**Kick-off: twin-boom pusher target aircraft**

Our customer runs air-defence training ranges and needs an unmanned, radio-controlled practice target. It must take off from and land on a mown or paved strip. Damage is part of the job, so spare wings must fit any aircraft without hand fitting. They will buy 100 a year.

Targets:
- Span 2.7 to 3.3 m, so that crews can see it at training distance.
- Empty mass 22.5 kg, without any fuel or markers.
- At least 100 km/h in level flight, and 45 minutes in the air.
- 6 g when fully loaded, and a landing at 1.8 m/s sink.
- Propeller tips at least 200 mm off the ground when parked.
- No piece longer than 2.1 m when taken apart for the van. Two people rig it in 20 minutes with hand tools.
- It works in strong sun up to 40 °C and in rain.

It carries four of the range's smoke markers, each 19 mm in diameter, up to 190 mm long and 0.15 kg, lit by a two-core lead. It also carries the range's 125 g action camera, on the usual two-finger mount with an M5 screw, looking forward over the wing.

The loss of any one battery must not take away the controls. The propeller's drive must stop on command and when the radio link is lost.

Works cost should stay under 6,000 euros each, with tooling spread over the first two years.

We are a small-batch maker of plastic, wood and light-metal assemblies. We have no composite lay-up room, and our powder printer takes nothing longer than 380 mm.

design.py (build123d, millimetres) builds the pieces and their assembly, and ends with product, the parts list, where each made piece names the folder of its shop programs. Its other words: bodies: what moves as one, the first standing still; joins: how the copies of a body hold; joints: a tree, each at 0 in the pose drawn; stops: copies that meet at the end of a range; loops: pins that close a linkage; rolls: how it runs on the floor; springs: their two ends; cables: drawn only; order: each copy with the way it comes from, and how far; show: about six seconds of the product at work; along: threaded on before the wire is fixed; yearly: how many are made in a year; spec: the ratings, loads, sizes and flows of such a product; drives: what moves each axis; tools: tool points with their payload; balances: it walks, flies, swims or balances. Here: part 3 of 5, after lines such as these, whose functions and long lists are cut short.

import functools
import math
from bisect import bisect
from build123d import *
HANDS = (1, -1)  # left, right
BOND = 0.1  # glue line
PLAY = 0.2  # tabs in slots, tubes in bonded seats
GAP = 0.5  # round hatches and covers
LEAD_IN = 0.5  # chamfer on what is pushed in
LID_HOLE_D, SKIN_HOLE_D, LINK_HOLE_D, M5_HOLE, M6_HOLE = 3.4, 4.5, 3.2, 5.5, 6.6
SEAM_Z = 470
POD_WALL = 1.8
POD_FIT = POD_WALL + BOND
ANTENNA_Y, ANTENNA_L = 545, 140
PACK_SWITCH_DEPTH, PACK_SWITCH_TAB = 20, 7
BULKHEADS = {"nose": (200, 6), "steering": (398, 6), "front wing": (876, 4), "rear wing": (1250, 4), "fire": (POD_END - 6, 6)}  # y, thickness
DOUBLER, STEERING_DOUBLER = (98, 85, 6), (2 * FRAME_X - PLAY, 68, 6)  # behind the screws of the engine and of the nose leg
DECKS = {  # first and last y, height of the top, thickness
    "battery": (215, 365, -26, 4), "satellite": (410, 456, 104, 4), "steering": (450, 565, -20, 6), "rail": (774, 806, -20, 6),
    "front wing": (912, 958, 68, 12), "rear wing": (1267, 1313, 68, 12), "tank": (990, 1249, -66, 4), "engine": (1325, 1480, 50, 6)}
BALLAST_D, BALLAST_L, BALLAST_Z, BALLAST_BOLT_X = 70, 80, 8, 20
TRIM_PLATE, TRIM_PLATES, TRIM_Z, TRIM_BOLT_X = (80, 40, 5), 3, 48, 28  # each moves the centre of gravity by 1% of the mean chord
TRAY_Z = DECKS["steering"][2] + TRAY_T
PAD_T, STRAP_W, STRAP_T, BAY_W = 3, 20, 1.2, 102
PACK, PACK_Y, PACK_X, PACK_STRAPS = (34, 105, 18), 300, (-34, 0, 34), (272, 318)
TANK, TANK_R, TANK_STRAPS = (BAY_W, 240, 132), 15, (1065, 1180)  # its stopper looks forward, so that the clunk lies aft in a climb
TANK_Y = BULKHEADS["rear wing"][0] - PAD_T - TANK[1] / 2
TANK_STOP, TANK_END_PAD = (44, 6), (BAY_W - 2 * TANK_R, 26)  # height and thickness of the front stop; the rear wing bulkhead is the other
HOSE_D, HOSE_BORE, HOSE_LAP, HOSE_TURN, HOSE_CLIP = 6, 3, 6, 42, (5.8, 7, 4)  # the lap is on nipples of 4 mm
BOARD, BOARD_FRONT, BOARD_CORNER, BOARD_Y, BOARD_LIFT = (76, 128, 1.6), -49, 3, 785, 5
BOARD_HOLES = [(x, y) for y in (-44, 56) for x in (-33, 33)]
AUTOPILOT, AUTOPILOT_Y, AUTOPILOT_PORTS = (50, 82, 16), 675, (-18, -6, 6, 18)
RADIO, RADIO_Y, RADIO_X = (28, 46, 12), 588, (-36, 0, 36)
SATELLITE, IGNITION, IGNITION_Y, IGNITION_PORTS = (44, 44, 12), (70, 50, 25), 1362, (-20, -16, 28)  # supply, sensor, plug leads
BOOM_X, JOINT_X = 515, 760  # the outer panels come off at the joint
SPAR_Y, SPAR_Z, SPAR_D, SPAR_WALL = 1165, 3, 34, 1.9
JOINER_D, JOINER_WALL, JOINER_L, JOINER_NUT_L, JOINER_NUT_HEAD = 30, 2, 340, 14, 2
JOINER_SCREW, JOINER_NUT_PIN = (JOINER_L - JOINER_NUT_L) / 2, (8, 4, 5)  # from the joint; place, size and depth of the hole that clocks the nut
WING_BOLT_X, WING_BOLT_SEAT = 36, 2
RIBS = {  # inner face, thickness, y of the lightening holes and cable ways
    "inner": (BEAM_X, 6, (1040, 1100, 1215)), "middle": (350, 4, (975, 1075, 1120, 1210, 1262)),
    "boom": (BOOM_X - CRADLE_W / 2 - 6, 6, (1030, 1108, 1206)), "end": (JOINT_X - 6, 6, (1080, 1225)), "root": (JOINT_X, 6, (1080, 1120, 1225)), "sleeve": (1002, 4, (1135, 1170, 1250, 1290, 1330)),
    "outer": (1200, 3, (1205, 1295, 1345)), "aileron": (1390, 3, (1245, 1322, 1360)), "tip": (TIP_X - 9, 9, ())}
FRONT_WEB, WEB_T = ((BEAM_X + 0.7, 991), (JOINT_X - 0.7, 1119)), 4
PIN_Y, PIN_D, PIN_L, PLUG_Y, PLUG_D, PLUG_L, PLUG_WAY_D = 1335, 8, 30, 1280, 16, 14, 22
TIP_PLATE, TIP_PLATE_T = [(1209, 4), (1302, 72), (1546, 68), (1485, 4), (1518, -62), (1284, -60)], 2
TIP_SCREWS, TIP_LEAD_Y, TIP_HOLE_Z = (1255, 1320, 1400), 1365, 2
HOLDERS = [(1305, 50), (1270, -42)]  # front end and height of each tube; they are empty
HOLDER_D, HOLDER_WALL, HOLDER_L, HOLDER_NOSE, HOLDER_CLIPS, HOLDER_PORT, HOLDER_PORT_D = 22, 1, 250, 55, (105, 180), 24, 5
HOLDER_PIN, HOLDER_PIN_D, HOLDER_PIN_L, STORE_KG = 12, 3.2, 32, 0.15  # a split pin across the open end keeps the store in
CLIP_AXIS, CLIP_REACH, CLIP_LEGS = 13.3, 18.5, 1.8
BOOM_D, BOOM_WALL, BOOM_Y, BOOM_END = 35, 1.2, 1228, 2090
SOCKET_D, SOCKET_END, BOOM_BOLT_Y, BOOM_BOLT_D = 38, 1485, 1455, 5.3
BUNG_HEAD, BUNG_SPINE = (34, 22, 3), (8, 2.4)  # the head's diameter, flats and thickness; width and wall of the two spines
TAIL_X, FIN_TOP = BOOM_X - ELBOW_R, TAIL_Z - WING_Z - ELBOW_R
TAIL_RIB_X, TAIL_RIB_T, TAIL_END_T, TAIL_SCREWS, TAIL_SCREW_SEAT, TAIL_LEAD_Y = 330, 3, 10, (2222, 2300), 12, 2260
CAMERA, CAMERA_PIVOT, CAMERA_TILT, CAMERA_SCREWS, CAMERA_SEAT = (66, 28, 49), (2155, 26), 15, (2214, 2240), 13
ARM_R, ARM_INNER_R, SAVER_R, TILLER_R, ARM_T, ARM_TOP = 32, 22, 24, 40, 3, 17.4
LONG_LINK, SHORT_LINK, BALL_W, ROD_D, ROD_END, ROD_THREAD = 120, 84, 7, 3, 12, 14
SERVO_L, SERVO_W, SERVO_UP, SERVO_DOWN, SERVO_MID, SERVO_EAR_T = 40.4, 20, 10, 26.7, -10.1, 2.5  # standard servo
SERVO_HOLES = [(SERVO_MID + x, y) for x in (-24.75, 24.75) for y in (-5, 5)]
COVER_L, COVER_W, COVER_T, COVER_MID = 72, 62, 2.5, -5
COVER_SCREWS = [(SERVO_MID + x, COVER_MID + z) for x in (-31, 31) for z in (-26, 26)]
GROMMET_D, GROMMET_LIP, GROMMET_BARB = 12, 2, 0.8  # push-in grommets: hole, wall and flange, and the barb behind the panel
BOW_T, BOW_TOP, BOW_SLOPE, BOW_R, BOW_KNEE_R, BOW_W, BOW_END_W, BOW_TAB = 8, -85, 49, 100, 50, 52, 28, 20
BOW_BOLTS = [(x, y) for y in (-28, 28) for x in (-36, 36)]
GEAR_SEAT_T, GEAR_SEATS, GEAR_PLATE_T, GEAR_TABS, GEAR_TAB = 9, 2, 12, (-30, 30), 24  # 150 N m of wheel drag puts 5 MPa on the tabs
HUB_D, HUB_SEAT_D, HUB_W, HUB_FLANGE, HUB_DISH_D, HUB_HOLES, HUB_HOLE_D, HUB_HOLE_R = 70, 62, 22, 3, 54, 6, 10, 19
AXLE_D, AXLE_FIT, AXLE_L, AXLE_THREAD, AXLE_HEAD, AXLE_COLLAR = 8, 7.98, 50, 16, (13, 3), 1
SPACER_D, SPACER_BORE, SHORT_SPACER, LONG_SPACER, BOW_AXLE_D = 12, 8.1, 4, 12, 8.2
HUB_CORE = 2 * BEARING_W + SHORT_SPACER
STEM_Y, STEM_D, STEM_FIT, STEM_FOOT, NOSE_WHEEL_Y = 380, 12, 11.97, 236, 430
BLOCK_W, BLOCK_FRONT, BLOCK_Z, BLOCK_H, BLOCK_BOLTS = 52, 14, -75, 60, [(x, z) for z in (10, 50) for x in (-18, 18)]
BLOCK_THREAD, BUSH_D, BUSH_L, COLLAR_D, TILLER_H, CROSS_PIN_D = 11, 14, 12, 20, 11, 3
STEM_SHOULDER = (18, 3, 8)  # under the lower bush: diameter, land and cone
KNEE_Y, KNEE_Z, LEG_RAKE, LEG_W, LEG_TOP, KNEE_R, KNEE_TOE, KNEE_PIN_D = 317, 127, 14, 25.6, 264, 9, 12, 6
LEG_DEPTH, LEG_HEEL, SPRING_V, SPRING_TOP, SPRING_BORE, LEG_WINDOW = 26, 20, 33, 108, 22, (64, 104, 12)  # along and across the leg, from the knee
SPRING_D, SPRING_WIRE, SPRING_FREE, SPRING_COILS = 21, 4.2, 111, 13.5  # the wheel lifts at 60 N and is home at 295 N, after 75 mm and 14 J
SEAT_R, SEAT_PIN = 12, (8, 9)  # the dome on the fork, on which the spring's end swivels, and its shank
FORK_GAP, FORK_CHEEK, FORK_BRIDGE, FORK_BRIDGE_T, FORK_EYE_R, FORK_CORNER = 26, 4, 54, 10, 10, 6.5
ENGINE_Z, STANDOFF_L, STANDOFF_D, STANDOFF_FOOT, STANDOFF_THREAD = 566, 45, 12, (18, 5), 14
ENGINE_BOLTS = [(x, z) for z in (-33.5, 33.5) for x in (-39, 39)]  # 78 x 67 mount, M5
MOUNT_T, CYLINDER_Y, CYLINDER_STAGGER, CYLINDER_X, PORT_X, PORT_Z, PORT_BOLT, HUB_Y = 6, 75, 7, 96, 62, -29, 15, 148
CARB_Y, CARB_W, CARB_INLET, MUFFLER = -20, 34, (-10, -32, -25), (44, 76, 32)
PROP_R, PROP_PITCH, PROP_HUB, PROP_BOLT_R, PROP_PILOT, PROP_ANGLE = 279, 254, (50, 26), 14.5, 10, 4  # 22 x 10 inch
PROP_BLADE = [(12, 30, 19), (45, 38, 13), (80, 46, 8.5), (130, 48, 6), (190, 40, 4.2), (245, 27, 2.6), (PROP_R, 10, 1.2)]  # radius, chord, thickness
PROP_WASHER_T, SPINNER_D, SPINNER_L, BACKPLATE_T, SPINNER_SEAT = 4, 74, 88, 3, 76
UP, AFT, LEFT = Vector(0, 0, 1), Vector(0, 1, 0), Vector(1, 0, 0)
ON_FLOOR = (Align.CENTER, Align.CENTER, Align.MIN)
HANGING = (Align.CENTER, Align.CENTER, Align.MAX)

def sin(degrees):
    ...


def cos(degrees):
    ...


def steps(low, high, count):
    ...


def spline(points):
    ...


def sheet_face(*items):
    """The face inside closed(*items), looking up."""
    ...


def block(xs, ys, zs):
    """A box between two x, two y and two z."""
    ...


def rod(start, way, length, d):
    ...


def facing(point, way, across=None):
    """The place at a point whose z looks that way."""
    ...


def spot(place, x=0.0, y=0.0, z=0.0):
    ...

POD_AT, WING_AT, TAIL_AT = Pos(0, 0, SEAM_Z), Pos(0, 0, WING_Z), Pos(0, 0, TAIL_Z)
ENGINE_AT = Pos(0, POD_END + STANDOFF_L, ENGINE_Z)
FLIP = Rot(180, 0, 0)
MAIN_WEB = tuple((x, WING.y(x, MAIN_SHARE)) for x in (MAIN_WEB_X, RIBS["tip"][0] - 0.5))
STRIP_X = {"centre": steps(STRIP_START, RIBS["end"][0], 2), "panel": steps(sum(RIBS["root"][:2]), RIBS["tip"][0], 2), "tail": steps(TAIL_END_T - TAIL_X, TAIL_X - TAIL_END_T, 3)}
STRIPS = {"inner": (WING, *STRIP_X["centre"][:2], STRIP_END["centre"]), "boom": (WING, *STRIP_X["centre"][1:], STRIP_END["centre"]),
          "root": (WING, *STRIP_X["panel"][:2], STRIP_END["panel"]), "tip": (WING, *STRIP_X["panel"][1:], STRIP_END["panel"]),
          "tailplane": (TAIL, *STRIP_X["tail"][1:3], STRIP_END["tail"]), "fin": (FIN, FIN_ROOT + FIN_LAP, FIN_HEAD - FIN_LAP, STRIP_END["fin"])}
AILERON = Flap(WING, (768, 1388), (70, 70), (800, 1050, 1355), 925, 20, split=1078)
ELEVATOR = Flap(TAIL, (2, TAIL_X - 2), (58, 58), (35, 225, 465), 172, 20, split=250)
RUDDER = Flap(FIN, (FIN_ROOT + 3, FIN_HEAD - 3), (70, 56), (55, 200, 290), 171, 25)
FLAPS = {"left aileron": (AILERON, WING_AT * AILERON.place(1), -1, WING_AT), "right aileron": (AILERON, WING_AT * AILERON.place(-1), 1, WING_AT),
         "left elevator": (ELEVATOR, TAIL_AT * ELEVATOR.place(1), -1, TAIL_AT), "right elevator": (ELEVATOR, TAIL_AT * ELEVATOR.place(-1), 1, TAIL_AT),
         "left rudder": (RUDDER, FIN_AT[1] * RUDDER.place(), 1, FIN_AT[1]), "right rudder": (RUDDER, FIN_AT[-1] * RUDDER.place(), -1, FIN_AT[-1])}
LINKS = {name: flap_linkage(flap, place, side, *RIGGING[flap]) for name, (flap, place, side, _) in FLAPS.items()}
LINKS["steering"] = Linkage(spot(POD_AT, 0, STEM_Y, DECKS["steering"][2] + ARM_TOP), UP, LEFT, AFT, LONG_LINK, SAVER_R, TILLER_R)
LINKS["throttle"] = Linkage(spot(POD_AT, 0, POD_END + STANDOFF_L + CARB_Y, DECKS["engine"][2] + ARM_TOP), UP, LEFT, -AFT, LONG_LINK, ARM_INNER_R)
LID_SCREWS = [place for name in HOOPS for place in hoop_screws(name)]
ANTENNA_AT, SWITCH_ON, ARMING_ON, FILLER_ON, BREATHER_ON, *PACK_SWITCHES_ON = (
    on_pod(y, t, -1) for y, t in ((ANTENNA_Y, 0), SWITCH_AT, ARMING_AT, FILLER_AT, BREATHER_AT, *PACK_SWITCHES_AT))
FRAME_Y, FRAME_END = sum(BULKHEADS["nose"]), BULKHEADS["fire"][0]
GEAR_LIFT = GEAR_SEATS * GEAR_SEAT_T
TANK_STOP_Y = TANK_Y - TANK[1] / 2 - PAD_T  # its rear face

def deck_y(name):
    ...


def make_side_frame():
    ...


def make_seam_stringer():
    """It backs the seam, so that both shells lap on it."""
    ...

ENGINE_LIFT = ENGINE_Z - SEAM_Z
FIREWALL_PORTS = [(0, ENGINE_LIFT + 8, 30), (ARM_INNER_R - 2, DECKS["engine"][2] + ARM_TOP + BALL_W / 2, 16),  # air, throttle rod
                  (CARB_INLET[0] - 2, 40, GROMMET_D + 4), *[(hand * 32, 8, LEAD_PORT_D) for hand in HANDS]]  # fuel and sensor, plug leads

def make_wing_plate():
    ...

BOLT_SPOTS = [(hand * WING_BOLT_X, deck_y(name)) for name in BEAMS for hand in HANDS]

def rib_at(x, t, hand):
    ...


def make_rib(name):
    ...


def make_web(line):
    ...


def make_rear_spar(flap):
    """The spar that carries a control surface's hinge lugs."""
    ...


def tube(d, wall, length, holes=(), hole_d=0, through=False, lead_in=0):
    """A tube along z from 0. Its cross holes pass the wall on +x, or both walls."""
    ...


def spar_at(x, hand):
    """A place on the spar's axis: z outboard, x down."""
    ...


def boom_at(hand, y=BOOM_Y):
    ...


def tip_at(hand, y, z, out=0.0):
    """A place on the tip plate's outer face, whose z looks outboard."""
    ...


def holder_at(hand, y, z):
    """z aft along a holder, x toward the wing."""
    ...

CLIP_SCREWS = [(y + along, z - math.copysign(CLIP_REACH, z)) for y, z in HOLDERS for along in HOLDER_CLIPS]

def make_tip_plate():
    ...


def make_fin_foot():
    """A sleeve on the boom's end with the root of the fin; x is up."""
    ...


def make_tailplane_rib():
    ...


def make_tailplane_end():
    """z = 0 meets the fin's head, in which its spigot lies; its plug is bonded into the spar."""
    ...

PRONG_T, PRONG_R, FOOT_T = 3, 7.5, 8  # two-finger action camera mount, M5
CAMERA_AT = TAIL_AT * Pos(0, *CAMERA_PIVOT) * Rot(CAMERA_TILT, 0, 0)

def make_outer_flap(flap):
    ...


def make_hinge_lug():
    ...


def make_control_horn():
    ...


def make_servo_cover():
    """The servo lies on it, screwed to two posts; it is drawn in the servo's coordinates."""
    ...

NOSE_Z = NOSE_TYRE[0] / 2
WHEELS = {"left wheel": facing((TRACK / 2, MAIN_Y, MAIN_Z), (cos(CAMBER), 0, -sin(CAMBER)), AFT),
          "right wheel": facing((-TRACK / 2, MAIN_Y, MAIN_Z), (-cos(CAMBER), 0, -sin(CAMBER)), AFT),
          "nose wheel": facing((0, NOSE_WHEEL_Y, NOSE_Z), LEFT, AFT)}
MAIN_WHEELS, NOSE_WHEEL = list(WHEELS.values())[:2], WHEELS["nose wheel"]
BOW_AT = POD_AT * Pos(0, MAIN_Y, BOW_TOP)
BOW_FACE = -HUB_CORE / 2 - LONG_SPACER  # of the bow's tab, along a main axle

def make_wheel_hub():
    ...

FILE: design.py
def make_tyre(d, width):
    crown = (d - width) / 2
    with BuildPart() as tyre:
        with BuildSketch(Plane.XZ):
            with Locations((crown, 0)):
                Circle(width / 2)
            add(sheet_face((HUB_D / 2, -HUB_W / 2 + 1), (crown, -width / 2), (crown, width / 2), (HUB_D / 2, HUB_W / 2 - 1)))
            with Locations(((HUB_SEAT_D + HUB_D) / 4, 0)):
                Rectangle((HUB_D - HUB_SEAT_D) / 2, HUB_W - 2 * HUB_FLANGE)
            with Locations((0, 0)):
                Rectangle(HUB_SEAT_D, 2 * width, mode=Mode.SUBTRACT)
        revolve(axis=Axis.Z)
    return tyre.part


def make_axle():
    """The collar under its head bears on z = 0."""
    with BuildPart() as axle:
        with BuildSketch(Plane.XY.offset(AXLE_COLLAR)):
            RegularPolygon(AXLE_HEAD[0] / 2, 6, major_radius=False)
        extrude(amount=AXLE_HEAD[1])
        Cylinder(SPACER_D / 2, AXLE_COLLAR, align=ON_FLOOR)
        Cylinder(AXLE_FIT / 2, AXLE_L, align=HANGING)  # M8 at its end
        chamfer(axle.edges().sort_by(Axis.Z)[0], 0.8)
    return axle.part


def make_spacer(length):
    return tube(SPACER_D, (SPACER_D - SPACER_BORE) / 2, length)


# ---------------------------------------------------------------- nose leg
LEG_AT = facing((0, KNEE_Y, KNEE_Z), LEFT, (0, cos(LEG_RAKE), -sin(LEG_RAKE)))  # x across the leg and aft, y up along it, z along the knee pin
BLOCK_AT = POD_AT * Pos(0, STEM_Y, BLOCK_Z)
BLOCK_BACK = BULKHEADS["steering"][0] - STEM_Y
SHOULDER_Z = SEAM_Z + BLOCK_Z - 1 - STEM_FOOT  # along the stem
TILLER_Z = LINKS["steering"].pivot.Z - TILLER_H
STEM_TOP = SEAM_Z
STEM_PINS = ((STEM_FOOT + LEG_TOP) / 2, TILLER_Z + (TILLER_H - ARM_T) / 2)  # leg and tiller; no hole lies where the stem is bent most
HEEL_V = SPRING_V + LEG_DEPTH / 2
KNEE_TRAVEL = math.degrees(math.atan(LEG_HEEL / HEEL_V) + math.asin(KNEE_R / math.hypot(LEG_HEEL, HEEL_V)))
FORK_W = FORK_GAP + 2 * FORK_CHEEK


def in_leg(y, z):
    point = spot(LEG_AT.inverse(), 0, y, z)
    return point.X, point.Y


def make_nose_stem():
    d, land, cone = STEM_SHOULDER
    with BuildPart() as stem:
        Cylinder(STEM_FIT / 2, STEM_TOP - STEM_FOOT, align=ON_FLOOR)
        chamfer(stem.edges().filter_by(GeomType.CIRCLE), LEAD_IN)
        with Locations((0, 0, SHOULDER_Z)):
            Cylinder(d / 2, land, align=HANGING)
        with Locations((0, 0, SHOULDER_Z - land)):
            Cone(STEM_FIT / 2, d / 2, cone, align=HANGING)
        with Locations(*[facing((0, 0, z - STEM_FOOT), AFT) for z in STEM_PINS]):
            Cylinder(CROSS_PIN_D / 2, 2 * STEM_D, mode=Mode.SUBTRACT)
    return stem.part


def tiller_sketch():
    with BuildSketch() as outline:
        Circle(COLLAR_D / 2)
        with Locations((TILLER_R, 0)):
            Circle(5)
        lean = math.degrees(math.asin((COLLAR_D / 2 - 5) / TILLER_R))
        half = [(COLLAR_D / 2 * sin(lean), COLLAR_D / 2 * cos(lean)), (TILLER_R + 5 * sin(lean), 5 * cos(lean))]
        add(sheet_face(*half, *[(x, -y) for x, y in half[::-1]]))
    return outline.sketch


TILLER_STEP = COLLAR_D / 2 + 1


def make_tiller():
    """z = 0 is the face of its blade; the hub hangs below."""
    with BuildPart() as tiller:
        extrude(tiller_sketch(), amount=-TILLER_H)
        add(block((TILLER_STEP, 50), (-20, 20), (-20, -ARM_T)), mode=Mode.SUBTRACT)
        Hole(STEM_D / 2)
        with Locations((TILLER_R, 0)):
            Hole(LINK_HOLE_D / 2)
        with Locations(facing((0, 0, -(TILLER_H + ARM_T) / 2), AFT)):
            Cylinder(CROSS_PIN_D / 2, 40, mode=Mode.SUBTRACT)
    return tiller.part


def block_sketch():
    with BuildSketch() as outline:
        add(sheet_face((-BLOCK_W / 2, BLOCK_BACK), (-BLOCK_W / 2, 2), (-10, -BLOCK_FRONT), (10, -BLOCK_FRONT), (BLOCK_W / 2, 2), (BLOCK_W / 2, BLOCK_BACK)))
        fillet(outline.vertices(), 2)
    return outline.sketch


def make_steering_block():
    with BuildPart() as bearing:
        extrude(block_sketch(), amount=BLOCK_H)
        Cylinder(BUSH_D / 2, BLOCK_H, align=ON_FLOOR, mode=Mode.SUBTRACT)
        with Locations(*[facing((x, BLOCK_BACK, z), AFT) for x, z in BLOCK_BOLTS]):
            Cylinder(2.5, BLOCK_THREAD, align=HANGING, mode=Mode.SUBTRACT)  # M5
            Cylinder(2.1, BLOCK_THREAD + 3, align=HANGING, mode=Mode.SUBTRACT)
    return bearing.part


def leg_sketch():
    """The knee with its toe and the raked barrel with its heel, which stop the fork; the upright head."""
    front, back = SPRING_V - LEG_DEPTH / 2, HEEL_V
    meets = lambda v, y: (v, (y - KNEE_Y - v * cos(LEG_RAKE)) / sin(LEG_RAKE))
    head = [STEM_Y + way * LEG_DEPTH / 2 for way in (1, -1)]
    knee = Edge.make_three_point_arc((0, -KNEE_R), (KNEE_R * sin(30), -KNEE_R * cos(30)), (KNEE_R * sin(60), -KNEE_R * cos(60)))
    corners = [(KNEE_R * sin(60) + (KNEE_R / 2 + LEG_HEEL) / math.sqrt(3), LEG_HEEL), (back, LEG_HEEL), meets(back, head[0]), in_leg(head[0], LEG_TOP), in_leg(head[1], LEG_TOP),
               meets(front, head[1]), (front, 58), (-KNEE_TOE, 14), (-KNEE_TOE, -KNEE_R)]
    with BuildSketch() as outline:
        add(sheet_face(knee, *corners))
        for k, r in ((0, 6), (2, 20), (3, 3), (4, 3), (5, 20), (6, 20), (7, 12)):
            fillet(outline.vertices().sort_by_distance(corners[k])[0], r)
    return outline.sketch


def make_nose_leg():
    first, last, width = LEG_WINDOW
    stem = LEG_AT.inverse() * Pos(0, STEM_Y, 0)
    with BuildPart() as leg:
        extrude(leg_sketch(), amount=LEG_W / 2, both=True)
        Cylinder(KNEE_PIN_D / 2, LEG_W, mode=Mode.SUBTRACT)
        add(rod((SPRING_V, -1, 0), AFT, SPRING_TOP + 1, SPRING_BORE), mode=Mode.SUBTRACT)
        with BuildSketch(Plane.YZ.offset(SPRING_V - 5)):
            with Locations(((first + last) / 2, 0)):
                SlotOverall(last - first, width)
        extrude(amount=-15, mode=Mode.SUBTRACT)
        with Locations(stem * Pos(0, 0, STEM_FOOT)):
            Cylinder(STEM_D / 2, 40, align=ON_FLOOR, mode=Mode.SUBTRACT)
            add(turned((0, -4.1), (STEM_D / 2 - 0.1, -0.55), (STEM_D / 2 - 0.1, 1), (0, 1)), mode=Mode.SUBTRACT)  # the drill's point
        with Locations(stem * facing((0, 0, STEM_PINS[0]), AFT)):
            Cylinder(CROSS_PIN_D / 2, 40, mode=Mode.SUBTRACT)
    return leg.part


FORK_AXLE = in_leg(NOSE_WHEEL_Y, NOSE_Z)


def fork_sketch():
    x, y = FORK_AXLE
    low = -KNEE_R - FORK_BRIDGE_T
    corners = [(-KNEE_TOE, low), (FORK_BRIDGE, low), (x + FORK_EYE_R, y - FORK_EYE_R - 2), (x + FORK_EYE_R, y + FORK_EYE_R - 2), (0, KNEE_R + 2), (-KNEE_TOE, KNEE_R + 2)]
    with BuildSketch() as outline:
        add(sheet_face(*corners))
        for k, r in ((0, 4), (1, 40), (2, 8), (3, 8), (4, 12), (5, 8)):
            fillet(outline.vertices().sort_by_distance(corners[k])[0], r)
    return outline.sketch


def make_nose_fork():
    """A trailing arm; the spring's seat stands on its bridge."""
    with BuildPart() as fork:
        extrude(fork_sketch(), amount=FORK_W / 2, both=True)
        add(block((-30, 200), (-KNEE_R, 30), (-FORK_GAP / 2, FORK_GAP / 2)), mode=Mode.SUBTRACT)
        with BuildSketch(Plane.XZ):
            with Locations((FORK_BRIDGE + 80, 0)):
                RectangleRounded(160, FORK_GAP, FORK_CORNER)
        extrude(amount=60, mode=Mode.SUBTRACT)
        Cylinder(KNEE_PIN_D / 2, FORK_W, mode=Mode.SUBTRACT)
        with Locations(FORK_AXLE):
            Cylinder(AXLE_D / 2, FORK_W, mode=Mode.SUBTRACT)
        add(rod((SPRING_V, 0, 0), -AFT, 40, SEAT_PIN[0]), mode=Mode.SUBTRACT)
    return fork.part


SEAT_PIN_FIT, SEAT_FLAT = SEAT_PIN[0] + 0.04, 4  # pressed in; the radius of the flat on its crown
SEAT_CROWN = math.sqrt(SEAT_R ** 2 - SEAT_FLAT ** 2)


def make_spring_seat():
    """Its shoulder bears on z = 0."""
    r, length, crown = SEAT_PIN_FIT / 2, SEAT_PIN[1], SEAT_CROWN
    with BuildPart() as seat:
        with BuildSketch(Plane.XZ):
            with BuildLine():
                Polyline((SEAT_FLAT, crown), (0, crown), (0, -length), (r - LEAD_IN, -length), (r, LEAD_IN - length), (r, 0), (SEAT_R, 0))
                RadiusArc((SEAT_FLAT, crown), (SEAT_R, 0), SEAT_R)
            make_face()
        revolve(axis=Axis.Z)
    return seat.part

KNEE_PIN_FIT, KNEE_PIN_HEAD, CLIP_GROOVE = KNEE_PIN_D - 0.04, (10, 2), (5, 0.75)  # DIN 6799 E-clip 5
KNEE_CLIP_Z = FORK_W + PLAY + CLIP_GROOVE[1]
KNEE_PIN_L = 37


def make_knee_pin():
    """Its head bears on z = 0."""
    with BuildPart() as pin:
        Cylinder(KNEE_PIN_HEAD[0] / 2, KNEE_PIN_HEAD[1], align=ON_FLOOR)
        Cylinder(KNEE_PIN_FIT / 2, KNEE_PIN_L, align=HANGING)
        chamfer(pin.edges().sort_by(Axis.Z)[0], 0.4)
        with BuildSketch(Plane.XY.offset(-KNEE_CLIP_Z)):
            Circle(KNEE_PIN_D)
            Circle(CLIP_GROOVE[0] / 2, mode=Mode.SUBTRACT)
        extrude(amount=CLIP_GROOVE[1], mode=Mode.SUBTRACT)
    return pin.part


SPRING_LIFT = math.sqrt(SEAT_R ** 2 - (SPRING_D / 2 - SPRING_WIRE) ** 2)  # of its end, over the middle of the dome
SPRING_L = round(SPRING_TOP + KNEE_R - SPRING_LIFT, 2)


def make_nose_spring():
    return tube(SPRING_D, SPRING_WIRE, SPRING_L)


# ================================================================ engine
PROP_AT = ENGINE_AT * facing((0, HUB_Y, 0), AFT, (cos(PROP_ANGLE), 0, sin(PROP_ANGLE)))
PROP_BOLTS = [(PROP_BOLT_R * cos(a), PROP_BOLT_R * sin(a)) for a in range(45, 360, 90)]  # 4 x M5 on a 29 mm circle
PROP_STACK = BACKPLATE_T + PROP_HUB[1] + PROP_WASHER_T
CYLINDERS = {hand: CYLINDER_Y - hand * CYLINDER_STAGGER for hand in HANDS}
PORT_BOLTS = [(hand * PORT_X + x, y) for hand, y in CYLINDERS.items() for x in (-PORT_BOLT, PORT_BOLT)]
LEVER_Z, HALL_SENSOR, CAP_LEAD = LINKS["throttle"].pivot.Z - ENGINE_Z, (0, 126, -24), (26, 0, 14)


def make_engine_standoff():
    with BuildPart() as standoff:
        Cylinder(STANDOFF_FOOT[0] / 2, STANDOFF_FOOT[1], align=ON_FLOOR)
        Cylinder(STANDOFF_D / 2, STANDOFF_L, align=ON_FLOOR)
        Cylinder(2.1, STANDOFF_L, align=ON_FLOOR, mode=Mode.SUBTRACT)
        with Locations((0, 0, 0), (0, 0, STANDOFF_L)):
            Cylinder(2.5, 2 * STANDOFF_THREAD, mode=Mode.SUBTRACT)  # M5
    return standoff.part


def make_propeller_washer():
    with BuildPart() as washer:
        with BuildSketch():
            Circle(PROP_HUB[0] / 2 - 3)
            Circle((PROP_PILOT + PLAY) / 2, mode=Mode.SUBTRACT)
            with Locations(*PROP_BOLTS):
                Circle(2.75, mode=Mode.SUBTRACT)
        extrude(amount=PROP_WASHER_T)
    return washer.part


def make_engine_crankcase():
    """A flat twin of 36 mm bore and 30 mm stroke. The origin is on its mount, y runs along the crank."""
    with BuildPart() as engine:
        with BuildSketch(Plane.XZ):
            RectangleRounded(92, 81, 7)
            with Locations(*ENGINE_BOLTS):
                Circle(2.75, mode=Mode.SUBTRACT)
        extrude(amount=-MOUNT_T)
        with BuildSketch():
            Polygon((0, MOUNT_T), (26, MOUNT_T), (26, 36), (31, 42), (31, 104), (19, 120), (17, 133), (0, 133), align=None)
        revolve(axis=Axis.Y)
        for hand, y in CYLINDERS.items():
            barrel = Plane((0, y, 0), x_dir=AFT, z_dir=LEFT * hand)
            for first, length, size in ((26, 10, (56, 50)), (36, CYLINDER_X - 42, (44, 44)), *[(x, 1.8, (62, 56)) for x in range(42, CYLINDER_X - 6, 6)]):
                with BuildSketch(barrel.offset(first)):
                    RectangleRounded(*size, 14)
                extrude(amount=length)
            with Locations(*[(hand * (CYLINDER_X - 1), y, z) for z in (-25, -19, -13, 13, 19, 25)]):
                Box(14, 40, 1.8)  # head fins
            with Locations((hand * (CYLINDER_X - 7), y, 0)):
                Box(3, 56, 54)
            add(rod((hand * (CYLINDER_X - 6), y, 0), LEFT * hand, 18, 10))  # spark plug, M10 x 1
            with Locations((hand * PORT_X, y, PORT_Z)):
                Box(MUFFLER[0], 24, 14, align=ON_FLOOR)
                Box(16, 16, 10, align=ON_FLOOR, mode=Mode.SUBTRACT)  # exhaust port
        with Locations(*[(x, y, PORT_Z) for x, y in PORT_BOLTS]):
            Cylinder(2.5, 11, align=ON_FLOOR, mode=Mode.SUBTRACT)
        with Locations(HALL_SENSOR):
            Box(12, 12, 8, align=ON_FLOOR)
        add(rod((0, 90, 0), AFT, 50, 15.1), mode=Mode.SUBTRACT)
        add(rod((0, 0, 0), AFT, 30, 16), mode=Mode.SUBTRACT)  # inlet
    return engine.part


def make_engine_crankshaft():
    """z = 0 is the face of the propeller's hub."""
    with BuildPart() as shaft:
        Cylinder(7.5, HUB_Y - 90.1, align=HANGING)
        Cylinder(22, 14.8, align=HANGING)
        Cylinder(PROP_PILOT / 2, PROP_STACK + 3, align=ON_FLOOR)
        with Locations(*PROP_BOLTS):
            Cylinder(2.5, 14, align=HANGING, mode=Mode.SUBTRACT)
        with Locations((0, 0, PROP_STACK + 3)):
            Cylinder(2.5, 13, align=HANGING, mode=Mode.SUBTRACT)
    return shaft.part


def make_carburettor():
    half = CARB_W / 2
    with BuildPart() as carb:
        with Locations((0, CARB_Y, 0)):
            Box(CARB_W - 4, -2 * CARB_Y, CARB_W)
            with Locations(Rot(0, 90, 0)):
                Cylinder(13, CARB_W + 2)  # diaphragm and pump covers
        for x, y, d, length in ((-8, -8, 5, 12), (-8, -15, 5, 12), (0, -32, 4, 5)):  # mixture needles, choke shaft
            add(rod((x, y, half), UP, length, d))
        with Locations((4, -32, half + 5)):
            Box(16, 7, 1.5, align=ON_FLOOR)  # choke lever
        add(rod(CARB_INLET, UP, 10, 4))  # fuel inlet
        add(rod(CARB_INLET, UP, 8, 2.5), mode=Mode.SUBTRACT)
        add(rod((0, 0, 0), -AFT, 50, 16), mode=Mode.SUBTRACT)
        add(rod((0, CARB_Y, -half), UP, CARB_W - 3, 5.1), mode=Mode.SUBTRACT)
    return carb.part


def make_throttle_lever():
    """With its shaft and butterfly, half open; the origin is in the carburettor's bore."""
    with BuildPart() as lever:
        with BuildSketch(Plane.XY.offset(LEVER_Z)):
            with Locations((ARM_INNER_R / 2, 0)):
                SlotCenterToCenter(ARM_INNER_R, 9)
            with Locations((ARM_INNER_R, 0)):
                Circle(1.55, mode=Mode.SUBTRACT)
        extrude(amount=-ARM_T)
        add(rod((0, 0, LEVER_Z), UP, 13 - LEVER_Z, 5))
        add(rod((0, 0, LEVER_Z), UP, -LEVER_Z - CARB_W / 2 - BOND, 8))
        with Locations(facing((0, 0, 0), (1, -1, 0))):
            Cylinder(7.8, 0.8)
    return lever.part


def make_plug_cap():
    """z runs out along the plug, and the lead leaves along x."""
    with BuildPart() as cap:
        Cylinder(8, 21, align=ON_FLOOR)
        fillet(cap.edges().sort_by(Axis.Z)[-1], 3)
        add(rod(CAP_LEAD, -LEFT, CAP_LEAD[0], 10))
        Cylinder(5, 12, align=ON_FLOOR, mode=Mode.SUBTRACT)
    return cap.part


def make_muffler():
    """The origin is on the exhaust port's face."""
    with BuildPart() as muffler:
        Box(*MUFFLER, align=HANGING)
        fillet(muffler.edges().filter_by(Axis.X), 12)
        with BuildLine(Plane.YZ) as pipe:
            drop = Line((-10, 4 - MUFFLER[2]), (-10, -92))
            bend = JernArc(drop @ 1, drop % 1, 16, 60)
            PolarLine(bend @ 1, 14, -30)
        for d, mode in ((20, Mode.ADD), (18, Mode.SUBTRACT)):
            with BuildSketch(Plane.XY.offset(4 - MUFFLER[2])):
                with Locations((0, -10)):
                    Circle(d / 2)
            sweep(path=pipe.line, mode=mode)
        with Locations((0, 0, -MUFFLER[2] / 2)):
            Box(20, MUFFLER[1] - 10, MUFFLER[2] - 6, mode=Mode.SUBTRACT)
        Box(16, 16, 10, mode=Mode.SUBTRACT)
        with Locations(*[(hand * PORT_BOLT, 0) for hand in HANDS]):
            Cylinder(2.75, 80, mode=Mode.SUBTRACT)
    return muffler.part


def make_propeller():
    """It turns right-handed about z and blows toward +z."""
    d, t = PROP_HUB

    def section(r, chord, thick, angle):
        return Wire.make_ellipse(chord / 2, thick / 2, Plane((r, 0, t / 2), x_dir=(0, cos(angle), -sin(angle)), z_dir=LEFT))

    twist = lambda r: min(math.degrees(math.atan(PROP_PITCH / (2 * math.pi * r))), 34)
    blade = Solid.make_loft([section(r, chord, thick, twist(r)) for r, chord, thick in PROP_BLADE])
    with BuildPart() as propeller:
        Cylinder(d / 2, t, align=ON_FLOOR)
        with PolarLocations(0, 2):
            add(blade)
        with Locations((0, 0, t / 2)):
            Cylinder(PROP_PILOT / 2 + 0.03, 2 * t, mode=Mode.SUBTRACT)
            with Locations(*PROP_BOLTS):
                Cylinder(2.65, 2 * t, mode=Mode.SUBTRACT)
    return propeller.part


def make_spinner_backplate():
    with BuildPart() as plate:
        with BuildSketch():
            Circle(SPINNER_D / 2)
            Circle(PROP_PILOT / 2 + 0.03, mode=Mode.SUBTRACT)
            with Locations(*PROP_BOLTS):
                Circle(2.65, mode=Mode.SUBTRACT)
        extrude(amount=BACKPLATE_T)
    return plate.part


def make_spinner_cone():
    def ogive(r, top):
        return sheet_face((0, BACKPLATE_T), spline([(r * math.sqrt(1 - s ** 2.2), BACKPLATE_T + s * (top - BACKPLATE_T)) for s in steps(0, 0.985, 10)]),
                          (0, BACKPLATE_T + 0.985 * (top - BACKPLATE_T)))

    with BuildPart() as cone:
        with BuildSketch(Plane.XZ):
            add(ogive(SPINNER_D / 2, SPINNER_L))
            add(ogive(SPINNER_D / 2 - 1.2, SPINNER_SEAT - 2), mode=Mode.SUBTRACT)
        revolve(axis=Axis.Z)
        with BuildSketch(Plane.YZ):
            RectangleRounded(42, 2 * (BACKPLATE_T + PROP_HUB[1] + 2), 8)
        extrude(amount=SPINNER_D, both=True, mode=Mode.SUBTRACT)
        with Locations((0, 0, SPINNER_L)):
            CounterBoreHole(2.75, 4.6, SPINNER_L - SPINNER_SEAT, 30)
    return cone.part


# ================================================================ equipment
def make_distribution_board():
    with BuildPart() as board:
        with BuildSketch():
            with Locations((0, BOARD_FRONT + BOARD[1] / 2)):
                RectangleRounded(*BOARD[:2], BOARD_CORNER)
            with Locations(*BOARD_HOLES):
                Circle(1.6, mode=Mode.SUBTRACT)
        extrude(amount=BOARD[2])
    return board.part


def make_pad(width, length):
    with BuildPart() as pad:
        with BuildSketch():
            RectangleRounded(width, length, 3)
        extrude(amount=PAD_T)
    return pad.part


def make_case(size, radius=2, sockets=()):
    """A bought unit that stands on z = 0. sockets: the x, the end (-1 front, 1 rear) and the width of each."""
    with BuildPart() as case:
        Box(*size, align=ON_FLOOR)
        fillet(case.edges().filter_by(Axis.Y), radius)
        for x, end, width in sockets:
            with Locations((x, end * size[1] / 2, size[2] / 2)):
                Box(width, 2, 5, mode=Mode.SUBTRACT)
    return case.part


TANK_NIPPLES = ((9, -5), (-9, -5), (0, 9))  # feed, fill, vent
TANK_WALL, NIPPLE_D, NIPPLE_BORE = 1.5, 4, 2.5
TANK_VENT = (25, 12, 3)  # the vent tube rises inside the tank: its reach, its bend and its gap under the roof


def make_fuel_tank():
    # The clunk and its hose are left out
    _, length, height = TANK
    reach, bend, gap = TANK_VENT
    vent_z = height / 2 + TANK_NIPPLES[2][1]
    with BuildPart() as tank:
        Box(*TANK, align=ON_FLOOR)
        fillet(tank.edges(), TANK_R)
        with BuildPart(mode=Mode.SUBTRACT) as inside:
            with Locations((0, 0, height / 2)):
                Box(*(size - 2 * TANK_WALL for size in TANK))
            fillet(inside.edges(), TANK_R - TANK_WALL)
        add(rod((0, length / 2 - 1, height / 2), AFT, 11, 38))  # stopper
        for x, z in TANK_NIPPLES:
            add(rod((x, length / 2, height / 2 + z), AFT, 20, NIPPLE_D))
            add(rod((x, length / 2 - 3, height / 2 + z), AFT, 24, NIPPLE_BORE), mode=Mode.SUBTRACT)
        with BuildLine(Plane.YZ) as vent:
            FilletPolyline((length / 2 - TANK_WALL, vent_z), (length / 2 - reach, vent_z), (length / 2 - reach, height - TANK_WALL - gap), radius=bend)
        with BuildSketch(Plane(vent.line @ 0, z_dir=vent.line % 0)):
            Circle(NIPPLE_D / 2)
            Circle(NIPPLE_BORE / 2, mode=Mode.SUBTRACT)
        sweep(path=vent.line)
    return tank.part


def make_hose(corners):
    with BuildPart() as hose:
        with BuildLine() as path:
            FilletPolyline(*corners, radius=3.2 * HOSE_D)
        with BuildSketch(Plane(path.line @ 0, z_dir=path.line % 0)):
            Circle(HOSE_D / 2)
            Circle(HOSE_BORE / 2, mode=Mode.SUBTRACT)
        sweep(path=path.line)
    return hose.part


def make_strap(height, radius):
    """Hook-and-loop tape round a floor, whose underside is z = 0, and what lies on it."""
    with BuildPart() as strap:
        with BuildSketch(Plane.XZ):
            for grow, mode in ((STRAP_T, Mode.ADD), (0, Mode.SUBTRACT)):
                loop = sheet_face(*[(hand * (BAY_W / 2 + grow), z) for hand, z in ((-1, -grow), (1, -grow), (1, height + grow), (-1, height + grow))])
                add(loop.fillet_2d(radius + grow, loop.vertices().group_by(Axis.Y)[-1]), mode=mode)
        extrude(amount=STRAP_W / 2, both=True)
    return strap.part


def turned(*half):
    """A bought piece from its outline of (radius, z)."""
    with BuildPart() as piece:
        with BuildSketch(Plane.XZ):
            add(sheet_face(*half))
        revolve(axis=Axis.Z)
    return piece.part


def make_grommet(hole, panel, bore=None):
    bore, groove, lip = (bore or hole - 2 * GROMMET_LIP) / 2, hole / 2, hole / 2 + GROMMET_LIP
    return turned((bore, GROMMET_LIP), (lip - 1, GROMMET_LIP), (lip, 0), (groove, 0), (groove, -panel), (groove + GROMMET_BARB, -panel),
                  (groove - 0.5, -panel - GROMMET_LIP), (bore, -panel - GROMMET_LIP))


def make_antenna():
    return turned((0, -9), (3, -9), (3, 0), (7, 0), (6.5, 24), (4.5, 50), (3.8, ANTENNA_L - 2), (2, ANTENNA_L), (0, ANTENNA_L))


def make_fuel_filler():
    return turned((1.2, -18), (2, -18), (2, -10), (5, -10), (5, 0), (8, 0), (7, 2.5), (0, 2.5), (0, -2), (1.2, -2))


def make_breather():
    return turned((1.2, -14), (2, -14), (2, -7), (3, -7), (3, 0), (6, 0), (6, 4), (3, 9), (2, 22), (1.2, 22))


def make_toggle_switch():
    with BuildPart() as switch:
        add(block((-6.5, 6.5), (-4, 4), (-13, -POD_WALL - 0.2)))
        add(block((-5, 5), (-0.4, 0.4), (-18, -13)))  # terminals
        Cylinder(3, 10)
        add(rod((-0.5, 0, 3), (0.2, 0, 1), 10, 2.6))
    return switch.part


def make_pack_switch():
    with BuildPart() as switch:
        add(block((-15, 15), (-9, 9), (-PACK_SWITCH_DEPTH, -POD_WALL - 0.6)))
        with Locations((0, 0, -PACK_SWITCH_DEPTH)):
            with GridLocations(2 * PACK_SWITCH_TAB, 7, 2, 2):
                Box(6.3, 0.8, 8, align=HANGING)  # cheeks of the terminals
        add(rod((0, 0, -3), UP, 11, 12))
        add(rod((-1, 0, 5), (0.25, 0, 1), 17, 4.5))
    return switch.part


def make_loom_socket():
    """It meets the plug on z = 0."""
    return turned((0, -PLUG_L), (PLUG_D / 2, -PLUG_L), (PLUG_D / 2, 0), (5.5, 0), (5, -0.5), (5, -9), (0, -9))


def make_loom_plug():
    return turned((0, -8), (4.5, -8), (5, -7.5), (5, 0), (PLUG_D / 2, 0), (PLUG_D / 2, PLUG_L), (0, PLUG_L))


def make_camera():
    """The origin is on the screw of its mount."""
    width, depth, height = CAMERA
    bottom = PRONG_R + 2
    with BuildPart() as camera:
        with BuildSketch(Plane.XZ):
            with Locations((0, bottom + height / 2)):
                RectangleRounded(width, height, 7)
        extrude(amount=depth / 2, both=True)
        fillet(camera.faces().filter_by(Axis.Y).edges(), 2)
        with BuildSketch(Plane.XZ.offset(depth / 2)):
            with Locations((16, bottom + 32)):
                RectangleRounded(28, 28, 5)
        extrude(amount=5)
        add(rod((16, -depth / 2 - 5, bottom + 32), AFT, 1, 18), mode=Mode.SUBTRACT)  # lens
        add(rod((-16, 0, bottom + height), UP, 1, 12))  # shutter button
        for hand in HANDS:
            with BuildSketch(Plane.YZ.offset(hand * PRONG_T)):
                Circle(PRONG_R)
                with Locations((0, bottom / 2)):
                    Rectangle(2 * PRONG_R, bottom)
                Circle(2.65, mode=Mode.SUBTRACT)
            extrude(amount=PRONG_T / 2, both=True)
    return camera.part


SERVO_LEAD = (SERVO_MID + SERVO_L / 2, 0, 4 - SERVO_DOWN)
SPLINE_D, SPLINE_TEETH, SPLINE_TOP, SERVO_COLLAR = 5.9, 25, 15.4, 11.6


def make_servo_case():
    """The underside of its ears lies on z = 0, the output's axis is z."""
    with BuildPart() as case:
        with BuildSketch(Plane.XY.offset(-SERVO_DOWN)):
            with Locations((SERVO_MID, 0)):
                RectangleRounded(SERVO_L, SERVO_W, 1)
        extrude(amount=SERVO_DOWN + SERVO_UP)
        with BuildSketch():
            with Locations((SERVO_MID, 0)):
                RectangleRounded(54.5, SERVO_W, 1.6)
            with Locations(*SERVO_HOLES):
                Circle(2.1, mode=Mode.SUBTRACT)
        extrude(amount=SERVO_EAR_T)
        Cylinder(6.5, SERVO_COLLAR, align=ON_FLOOR)
        with Locations((-8, 0)):
            Cylinder(5, SERVO_COLLAR, align=ON_FLOOR)
        with Locations((0, 0, SERVO_COLLAR)):
            Hole(SPLINE_D / 2 + 0.05, 2.1)
        with Locations(SERVO_LEAD):
            Box(3, 4.5, 2, mode=Mode.SUBTRACT)
    return case.part


@functools.cache
def make_servo_output():
    teeth = SPLINE_TOP - SERVO_COLLAR - 0.4
    with BuildPart() as output:
        add(rod((0, 0, SPLINE_TOP), -UP, SPLINE_TOP - SERVO_COLLAR + 2, SPLINE_D))
        with Locations((0, 0, SPLINE_TOP)):
            with PolarLocations(SPLINE_D / 2, SPLINE_TEETH):
                Box(0.1 * SPLINE_D, 1.3 * SPLINE_D / SPLINE_TEETH, teeth, align=HANGING, mode=Mode.SUBTRACT)
            Hole(1.5, 4.8)  # M3
    return output.part


def make_servo_arm():
    with BuildPart() as arm:
        with BuildSketch(Plane.XY.offset(ARM_TOP)):
            with Locations((0, -ARM_R / 2)):
                SlotCenterToCenter(ARM_R, 9, rotation=90)
            with Locations((0, -ARM_R), (0, -ARM_INNER_R)):
                Circle(1.55, mode=Mode.SUBTRACT)
        extrude(amount=-ARM_T)
        add(rod((0, 0, SERVO_COLLAR + GAP), UP, 4, 9))
        add(make_servo_output(), mode=Mode.SUBTRACT)
        Cylinder(1.6, ARM_TOP, align=ON_FLOOR, mode=Mode.SUBTRACT)
    return arm.part


def make_servo_saver():
    """An output arm on a sprung cam, which gives way to a knock at the wheel; its inside is undrawn."""
    with BuildPart() as saver:
        with BuildSketch(Plane.XY.offset(ARM_TOP)):
            with Locations((0, -SAVER_R / 2)):
                SlotCenterToCenter(SAVER_R, 9, rotation=90)
            with Locations((0, -SAVER_R)):
                Circle(1.55, mode=Mode.SUBTRACT)
        extrude(amount=-ARM_T)
        add(rod((0, 0, ARM_TOP), -UP, ARM_TOP - SERVO_COLLAR - GAP, 22))
        add(make_servo_output(), mode=Mode.SUBTRACT)
        Cylinder(1.6, ARM_TOP, align=ON_FLOOR, mode=Mode.SUBTRACT)
    return saver.part


def make_ball_link():
    with BuildPart() as link:
        Cylinder(5, 4.4)
        add(rod((4, 0, 0), LEFT, 18, 5.6))
        add(rod((ROD_END - 2, 0, 0), LEFT, 12, ROD_D), mode=Mode.SUBTRACT)
        Sphere(3.55, mode=Mode.SUBTRACT)
    return link.part


def make_link_ball():
    with BuildPart() as ball:
        Sphere(3.5)
        Cylinder(2.4, BALL_W)
        Cylinder(1.55, 2 * BALL_W, mode=Mode.SUBTRACT)
    return ball.part


# ================================================================ standard parts
CAP_HEADS = {3: (5.5, 3, 2.5), 4: (7, 4, 3), 5: (8.5, 5, 4), 6: (10, 6, 5)}  # head, its height, key
BUTTON_HEADS = {3: (5.7, 1.65, 2), 4: (7.6, 2.2, 2.5), 5: (9.5, 2.75, 3)}
LOCK_NUTS = {3: (5.5, 2.4, 4), 5: (8, 4.7, 6.2), 8: (13, 6.8, 9.2)}  # across flats, hexagon, over all
WASHERS, LARGE_WASHERS = {6: (6.4, 12, 1.6), 8: (8.4, 16, 1.6)}, {5: (5.3, 15, 1), 6: (6.4, 18, 1.6)}  # the large ones bear on plywood
THIN_NUTS = {6: (10, 3), 10: (16, 5), 12: (18, 6)}
TEE_NUTS = {4: (8, 15, 1.1, 5.3), 5: (7, 17, 1.2, 6.3), 6: (9, 19, 1.3, 7.8)}  # height, flange, its thickness, barrel


@functools.cache
def make_screw(d, length, button=False):
    head, high, key = (BUTTON_HEADS if button else CAP_HEADS)[d]
    crown = [(head / 2, 0.15 * high), (0.42 * head, 0.55 * high), (0.24 * head, high)] if button else [(head / 2, 0.9 * high), (0.45 * head, high)]
    with BuildPart() as screw:
        add(turned((0, -length), (0.39 * d, -length), (d / 2, 0.12 * d - length), (d / 2, 0), (head / 2, 0), *crown, (0, high)))
        with BuildSketch(Plane.XY.offset(high)):
            RegularPolygon(key / 2, 6, major_radius=False)
        extrude(amount=-0.55 * high, mode=Mode.SUBTRACT)
    return screw.part


@functools.cache
def make_tapping_screw():
    with BuildPart() as screw:
        add(turned((0, -9.5), (0.3, -9.5), (1.45, -7.2), (1.45, 0), (2.75, 0), (2.75, 1.4), (1.8, 2.4), (0, 2.4)))
        with Locations((0, 0, 2.4), Location((0, 0, 2.4), (0, 0, 90))):
            Box(3, 0.7, 2.6, mode=Mode.SUBTRACT)
    return screw.part


@functools.cache
def make_lock_nut(d):
    flats, hexagon, high = LOCK_NUTS[d]
    with BuildPart() as nut:
        with BuildSketch():
            RegularPolygon(flats / 2, 6, major_radius=False)
        extrude(amount=hexagon)
        Cylinder(0.46 * flats, high, align=ON_FLOOR)
        Cylinder(d / 2, high, align=ON_FLOOR, mode=Mode.SUBTRACT)
    return nut.part


def make_thin_nut(d):
    flats, high = THIN_NUTS[d]
    with BuildPart() as nut:
        with BuildSketch():
            RegularPolygon(flats / 2, 6, major_radius=False)
            Circle(d / 2, mode=Mode.SUBTRACT)
        extrude(amount=high)
    return nut.part


@functools.cache
def make_ring(bore, d, high, low=0):
    return turned((bore / 2, low), (d / 2, low), (d / 2, low + high), (bore / 2, low + high))


def make_washer(d):
    return make_ring(*WASHERS[d])


def make_insert(d):
    return make_ring(d, d + 1, 2 * d, -2 * d)


@functools.cache
def make_tee_nut(d):
    """Its flange lies on z = 0; the barrel goes down into the wood."""
    high, flange, t, barrel = TEE_NUTS[d]
    return turned((d / 2, t - high), (barrel / 2, t - high), (barrel / 2, 0), (flange / 2, 0), (flange / 2, t), (d / 2, t))


def make_flanged_bush():
    r, flange, end = STEM_D / 2 + 0.025, COLLAR_D / 2, 1 - BUSH_L
    return turned((r, 0.4), (r + 0.6, 1), (flange, 1), (flange, 0), (BUSH_D / 2, 0), (BUSH_D / 2, end + 0.8), (BUSH_D / 2 - 0.4, end), (r, end))


def make_pin(d, length):
    end = d / 10
    return turned((0, 0), (d / 2 - end, 0), (d / 2, end), (d / 2, length - end), (d / 2 - end, length), (0, length))


def make_e_clip():
    with BuildPart() as clip:
        with BuildSketch():
            Circle(5.5)
            Circle(CLIP_GROOVE[0] / 2, mode=Mode.SUBTRACT)
            with Locations((4, 0)):
                Rectangle(8, 4.1, mode=Mode.SUBTRACT)
        extrude(amount=0.7)
    return clip.part


def make_p_clip_band():
    """It stands on z = 0 round a 22 mm tube that runs along y; its screw is at +x."""
    r, t = CLIP_AXIS, 0.8
    with BuildPart() as band:
        with BuildSketch(Plane.XZ):
            with Locations((0, r)):
                Circle(r)
            with Locations((0, 0)):
                Rectangle(CLIP_REACH + 6, CLIP_LEGS, align=(Align.MIN, Align.MIN))
            with Locations((0, r)):
                Circle(r - t, mode=Mode.SUBTRACT)
        extrude(amount=6, both=True)
        with Locations((CLIP_REACH, 0)):
            Cylinder(2.65, 6, mode=Mode.SUBTRACT)
    return band.part


def make_p_clip_liner():
    with BuildPart() as liner:
        with BuildSketch(Plane.XZ):
            with Locations((0, CLIP_AXIS)):
                Circle(CLIP_AXIS - 0.8)
                Circle(HOLDER_D / 2, mode=Mode.SUBTRACT)
        extrude(amount=7.2, both=True)
        with Locations(*[facing((0, way * 6, CLIP_AXIS), AFT * way) for way in (1, -1)]):
            add(make_ring(HOLDER_D, 2 * CLIP_AXIS, 1.2))  # rims over the band's edges
    return liner.part


# ================================================================ places of the copies
def both(place):
    return [place(hand) for hand in HANDS]


def lifted(places, z):
    return [place * Pos(0, 0, z) for place in places]


def under(places, z):
    """The same places that far along their z, looking the other way."""
    return [place * FLIP for place in lifted(places, z)]


def ribs(name):
    return both(lambda hand: WING_AT * rib_at(*RIBS[name][:2], hand))


def aft_of(name, spots, z=0):
    """Places on the rear face of a bulkhead, looking aft."""
    return [POD_AT * facing((x, sum(BULKHEADS[name]), z + high), AFT) for x, high in spots]


LID_INSERTS = lifted([POD_AT * place for place in LID_SCREWS], -POD_FIT - PLAY)
WING_NUTS = [POD_AT * Pos(x, y, DECKS["front wing"][2] - DECKS["front wing"][3]) * FLIP for x, y in BOLT_SPOTS]
WING_SEATS = [WING_AT * Pos(x, y, WING_BOLT_SEAT) for x, y in BOLT_SPOTS]
GEAR_NUTS = [BOW_AT * Pos(x, y, GEAR_LIFT + GEAR_PLATE_T) for x, y in BOW_BOLTS]
BOW_SEATS = [BOW_AT * Pos(x, y, -BOW_T) * FLIP for x, y in BOW_BOLTS]
BALLAST_SEATS = aft_of("nose", [(hand * BALLAST_BOLT_X, BALLAST_Z) for hand in HANDS])
TRIM_HOLES = aft_of("nose", [(hand * TRIM_BOLT_X, TRIM_Z) for hand in HANDS])
TRIM_NUTS, TRIM_SEATS = under(TRIM_HOLES, -BULKHEADS["nose"][1]), lifted(TRIM_HOLES, TRIM_PLATES * TRIM_PLATE[2])
TRIM_STACK = [POD_AT * facing((0, FRAME_Y + k * TRIM_PLATE[2], TRIM_Z), AFT, LEFT) for k in range(TRIM_PLATES)]
BLOCK_SEATS = lifted(aft_of("steering", BLOCK_BOLTS, BLOCK_Z), STEERING_DOUBLER[2])
STANDOFFS = aft_of("fire", ENGINE_BOLTS, ENGINE_LIFT)
FIREWALL_SEATS = under(STANDOFFS, -BULKHEADS["fire"][1] - DOUBLER[2])
PORT_GROMMETS = aft_of("fire", [port[:2] for port in FIREWALL_PORTS[2:]])
TIP_GROMMETS = both(lambda hand: tip_at(hand, TIP_LEAD_Y, TIP_HOLE_Z))
MUFFLERS = both(lambda hand: ENGINE_AT * Pos(hand * PORT_X, CYLINDERS[hand], PORT_Z))
PLUG_CAPS = both(lambda hand: ENGINE_AT * facing((hand * CYLINDER_X, CYLINDERS[hand], 0), LEFT * hand, -AFT))

TRAY_AT = POD_AT * Pos(0, 0, TRAY_Z)
BOARD_POSTS = [TRAY_AT * Pos(x, BOARD_Y + y) for x, y in BOARD_HOLES]
BOARD_AT = TRAY_AT * Pos(0, BOARD_Y, BOARD_LIFT)
PACKS_AT, TANK_AT = POD_AT * Pos(0, PACK_Y, DECKS["battery"][2] + PAD_T), POD_AT * Pos(0, TANK_Y, DECKS["tank"][2] + PAD_T) * Rot(0, 0, 180)
TANK_STOP_AT = POD_AT * facing((0, TANK_STOP_Y, DECKS["tank"][2] + TANK_STOP[0] / 2), -AFT, LEFT)
TANK_ENDS = [TANK_AT * facing((0, end * TANK[1] / 2, TANK_R + TANK_END_PAD[1] / 2), AFT * end, LEFT) for end in (1, -1)]  # front, rear
AUTOPILOT_AT, RADIOS_AT = TRAY_AT * Pos(0, AUTOPILOT_Y, PAD_T), TRAY_AT * Pos(0, RADIO_Y, PAD_T)
SATELLITE_AT = POD_AT * Pos(0, deck_y("satellite"), DECKS["satellite"][2] + PAD_T)
IGNITION_AT = POD_AT * Pos(0, IGNITION_Y, DECKS["engine"][2] + PAD_T)
PADS = {"Battery pad": (BAY_W, PACK[1]), "Tank pad": (BAY_W - 2 * TANK_R, TANK[1] - 2 * TANK_R), "Radio pad": (BAY_W - 4, RADIO[1]),
        "Autopilot pad": AUTOPILOT[:2], "Satellite pad": SATELLITE[:2], "Ignition pad": IGNITION[:2], "Tank end pad": TANK_END_PAD}
DOWN = Pos(0, 0, -PAD_T)
BELLY_NUTS = [POD_AT * place * Pos(0, 0, -POD_WALL - hollow) * FLIP for place, hollow in ((ANTENNA_AT, 0.05), (BREATHER_ON, 0.08), (FILLER_ON, 0.35))]

PANEL_PLUGS = both(lambda hand: WING_AT * facing((hand * JOINT_X, PLUG_Y, TIP_HOLE_Z), LEFT * hand))
BOOM_PLUGS = both(lambda hand: boom_at(hand, BOOM_Y - BUNG_HEAD[2]))
PANEL_PINS = both(lambda hand: WING_AT * facing((hand * (JOINT_X - PIN_L / 2), PIN_Y, TIP_HOLE_Z), LEFT * hand))
JOINER_SEATS = [spar_at(JOINT_X + x, hand) * facing((SPAR_D / 2, 0, 0), LEFT) for hand in HANDS for x in (-JOINER_SCREW, JOINER_SCREW)]
JOINER_NUTS = [spar_at(JOINT_X + way * JOINER_L / 2, hand) * (FLIP if way > 0 else Location()) for hand in HANDS for way in (-1, 1)]
TIP_SEATS = [tip_at(hand, y, TIP_HOLE_Z) for hand in HANDS for y in TIP_SCREWS]
TIP_NUTS = under(TIP_SEATS, -TIP_PLATE_T - RIBS["tip"][1])
CLIP_SEATS = [tip_at(hand, y, z, CLIP_LEGS) for hand in HANDS for y, z in CLIP_SCREWS]
CLIP_NUTS = under(CLIP_SEATS, -CLIP_LEGS - TIP_PLATE_T)
TUBES = [holder_at(hand, y, z) for hand in HANDS for y, z in HOLDERS]
HOLDER_PINS = [place * facing((-HOLDER_D / 2, 0, HOLDER_L - HOLDER_PIN), -LEFT, AFT) for place in TUBES]
BOOM_SEATS = both(lambda hand: WING_AT * facing((hand * (BOOM_X + SOCKET_D / 2), BOOM_BOLT_Y, 0), LEFT * hand))
TAIL_INSERTS = [TAIL_AT * facing((hand * TAIL_X, y, 0), LEFT * hand) for hand in HANDS for y in TAIL_SCREWS]
TAIL_ENDS = both(lambda hand: TAIL_AT * facing((hand * TAIL_X, 0, 0), -LEFT * hand, AFT))
TAIL_STRIPS = [TAIL_AT * Pos(x - STRIPS["tailplane"][1], 0) for x in STRIP_X["tail"][:-1]]
FOOT_SEATS = [TAIL_AT * Pos(0, y, CAMERA_SEAT + FOOT_T) for y in CAMERA_SCREWS]
CAMERA_SCREW = CAMERA_AT * facing((2.5 * PRONG_T, 0, 0), LEFT)

FLAP_AT = {name: place for name, (_, place, _, _) in FLAPS.items()}
LUGS = [place * Pos(0, 0, flap.along(x)) for flap, place, _, _ in FLAPS.values() for x in flap.lugs]
SERVOS = [link.servo for link in LINKS.values()]
COVERS, DECK_SERVOS = SERVOS[:len(FLAPS)], SERVOS[len(FLAPS):]
EAR_SEATS = [servo * Pos(x, y, SERVO_EAR_T) for servo in COVERS for x, y in SERVO_HOLES]
COVER_SEATS = [servo * facing((x, -SERVO_W / 2 - COVER_T, z), -AFT) for servo in COVERS for x, z in COVER_SCREWS]

DECK_SEATS = [servo * Pos(x, y, SERVO_EAR_T) for servo in DECK_SERVOS for x, y in SERVO_HOLES]
ARMS = [name for name in LINKS if name != "steering"]
BALLS = [ball for link in LINKS.values() for ball in link.balls]
BALL_NUTS = under(BALLS, -BALL_W / 2 - ARM_T)

BEARINGS = [wheel * turn * Pos(0, 0, SHORT_SPACER / 2) for wheel in WHEELS.values() for turn in (Location(), FLIP)]
BUSHES = [BLOCK_AT * Pos(0, 0, BLOCK_H), BLOCK_AT * FLIP]
AXLES = lifted(MAIN_WHEELS, HUB_CORE / 2) + lifted([NOSE_WHEEL], FORK_W / 2)
AXLE_SEATS = under(MAIN_WHEELS, BOW_FACE - BOW_T) + under([NOSE_WHEEL], -FORK_W / 2)
SHORT_SPACERS = lifted(WHEELS.values(), -SHORT_SPACER / 2) + [NOSE_WHEEL * turn * Pos(0, 0, HUB_CORE / 2) for turn in (Location(), FLIP)]
SEAT_AT = LEG_AT * facing((SPRING_V, -KNEE_R, 0), AFT)
SPRING_AT = SEAT_AT * Pos(0, 0, SPRING_TOP + KNEE_R - SPRING_L)
STEM_PIN_L = (24, 18)
CROSS_PINS = [facing((0, STEM_Y + length / 2, z), -AFT) for z, length in zip(STEM_PINS, STEM_PIN_L)]


def pod(x, y, z):
    return spot(POD_AT, x, y, z)


def nipple(k, lead):
    """The end of a hose on one of the tank's nipples, and a point that far out from it."""
    return [spot(TANK_AT, TANK_NIPPLES[k][0], TANK[1] / 2 + 20 + out, TANK[2] / 2 + TANK_NIPPLES[k][1]) for out in (-HOSE_LAP, lead)]


def belly_end(place, depth, lead, lap=0):
    return [spot(POD_AT * place, z=-depth - out) for out in (lead, -lap)]


def tank_hose(k, x):
    """Forward from a nipple, and out through the frame's window into a side bay."""
    end, corner = nipple(k, HOSE_TURN)
    return [end, corner, Vector(x, corner.Y, corner.Z)]


HOSES = {"Feed hose": [*tank_hose(0, -92), pod(-86, 1250, -12), pod(-76, 1440, -12), pod(CARB_INLET[0], 1466, -8), pod(CARB_INLET[0], 1508, 39),
                       *[spot(ENGINE_AT * Pos(CARB_INLET), z=-out) for out in (32, -HOSE_LAP)]],
         "Filler hose": [*tank_hose(1, 78), *belly_end(FILLER_ON, 18, 24, HOSE_LAP)],
         "Breather hose": [*tank_hose(2, -68), pod(-68, 1110, 5), *belly_end(BREATHER_ON, 14, 30, HOSE_LAP)]}
HOSE_ENDS = [facing(end, corner - end) for corners in HOSES.values() for end, corner in (corners[:2], corners[:-3:-1])]

if __name__ == "__main__":
    side_frame, stringer, wing_plate, inner_rib, middle_rib = make_side_frame(), make_seam_stringer(), make_wing_plate(), make_rib("inner"), make_rib("middle")
    boom_rib, end_rib, root_rib, sleeve_rib, outer_rib = make_rib("boom"), make_rib("end"), make_rib("root"), make_rib("sleeve"), make_rib("outer")
    aileron_rib, tip_rib, front_web, main_web = make_rib("aileron"), make_rib("tip"), make_web(FRONT_WEB), make_web(MAIN_WEB)
    aileron_spar, rudder_spar, fin_foot, tip_plate = make_rear_spar(AILERON), make_rear_spar(RUDDER), make_fin_foot(), make_tip_plate()
    tail_rib, tail_end, outer_aileron, outer_elevator = make_tailplane_rib(), make_tailplane_end(), make_outer_flap(AILERON), make_outer_flap(ELEVATOR)
    lug, horn, cover, servo, arm = make_hinge_lug(), make_control_horn(), make_servo_cover(), make_servo_case(), make_servo_arm()
    ball, ball_link, hub, muffler, plug_cap = make_link_ball(), make_ball_link(), make_wheel_hub(), make_muffler(), make_plug_cap()
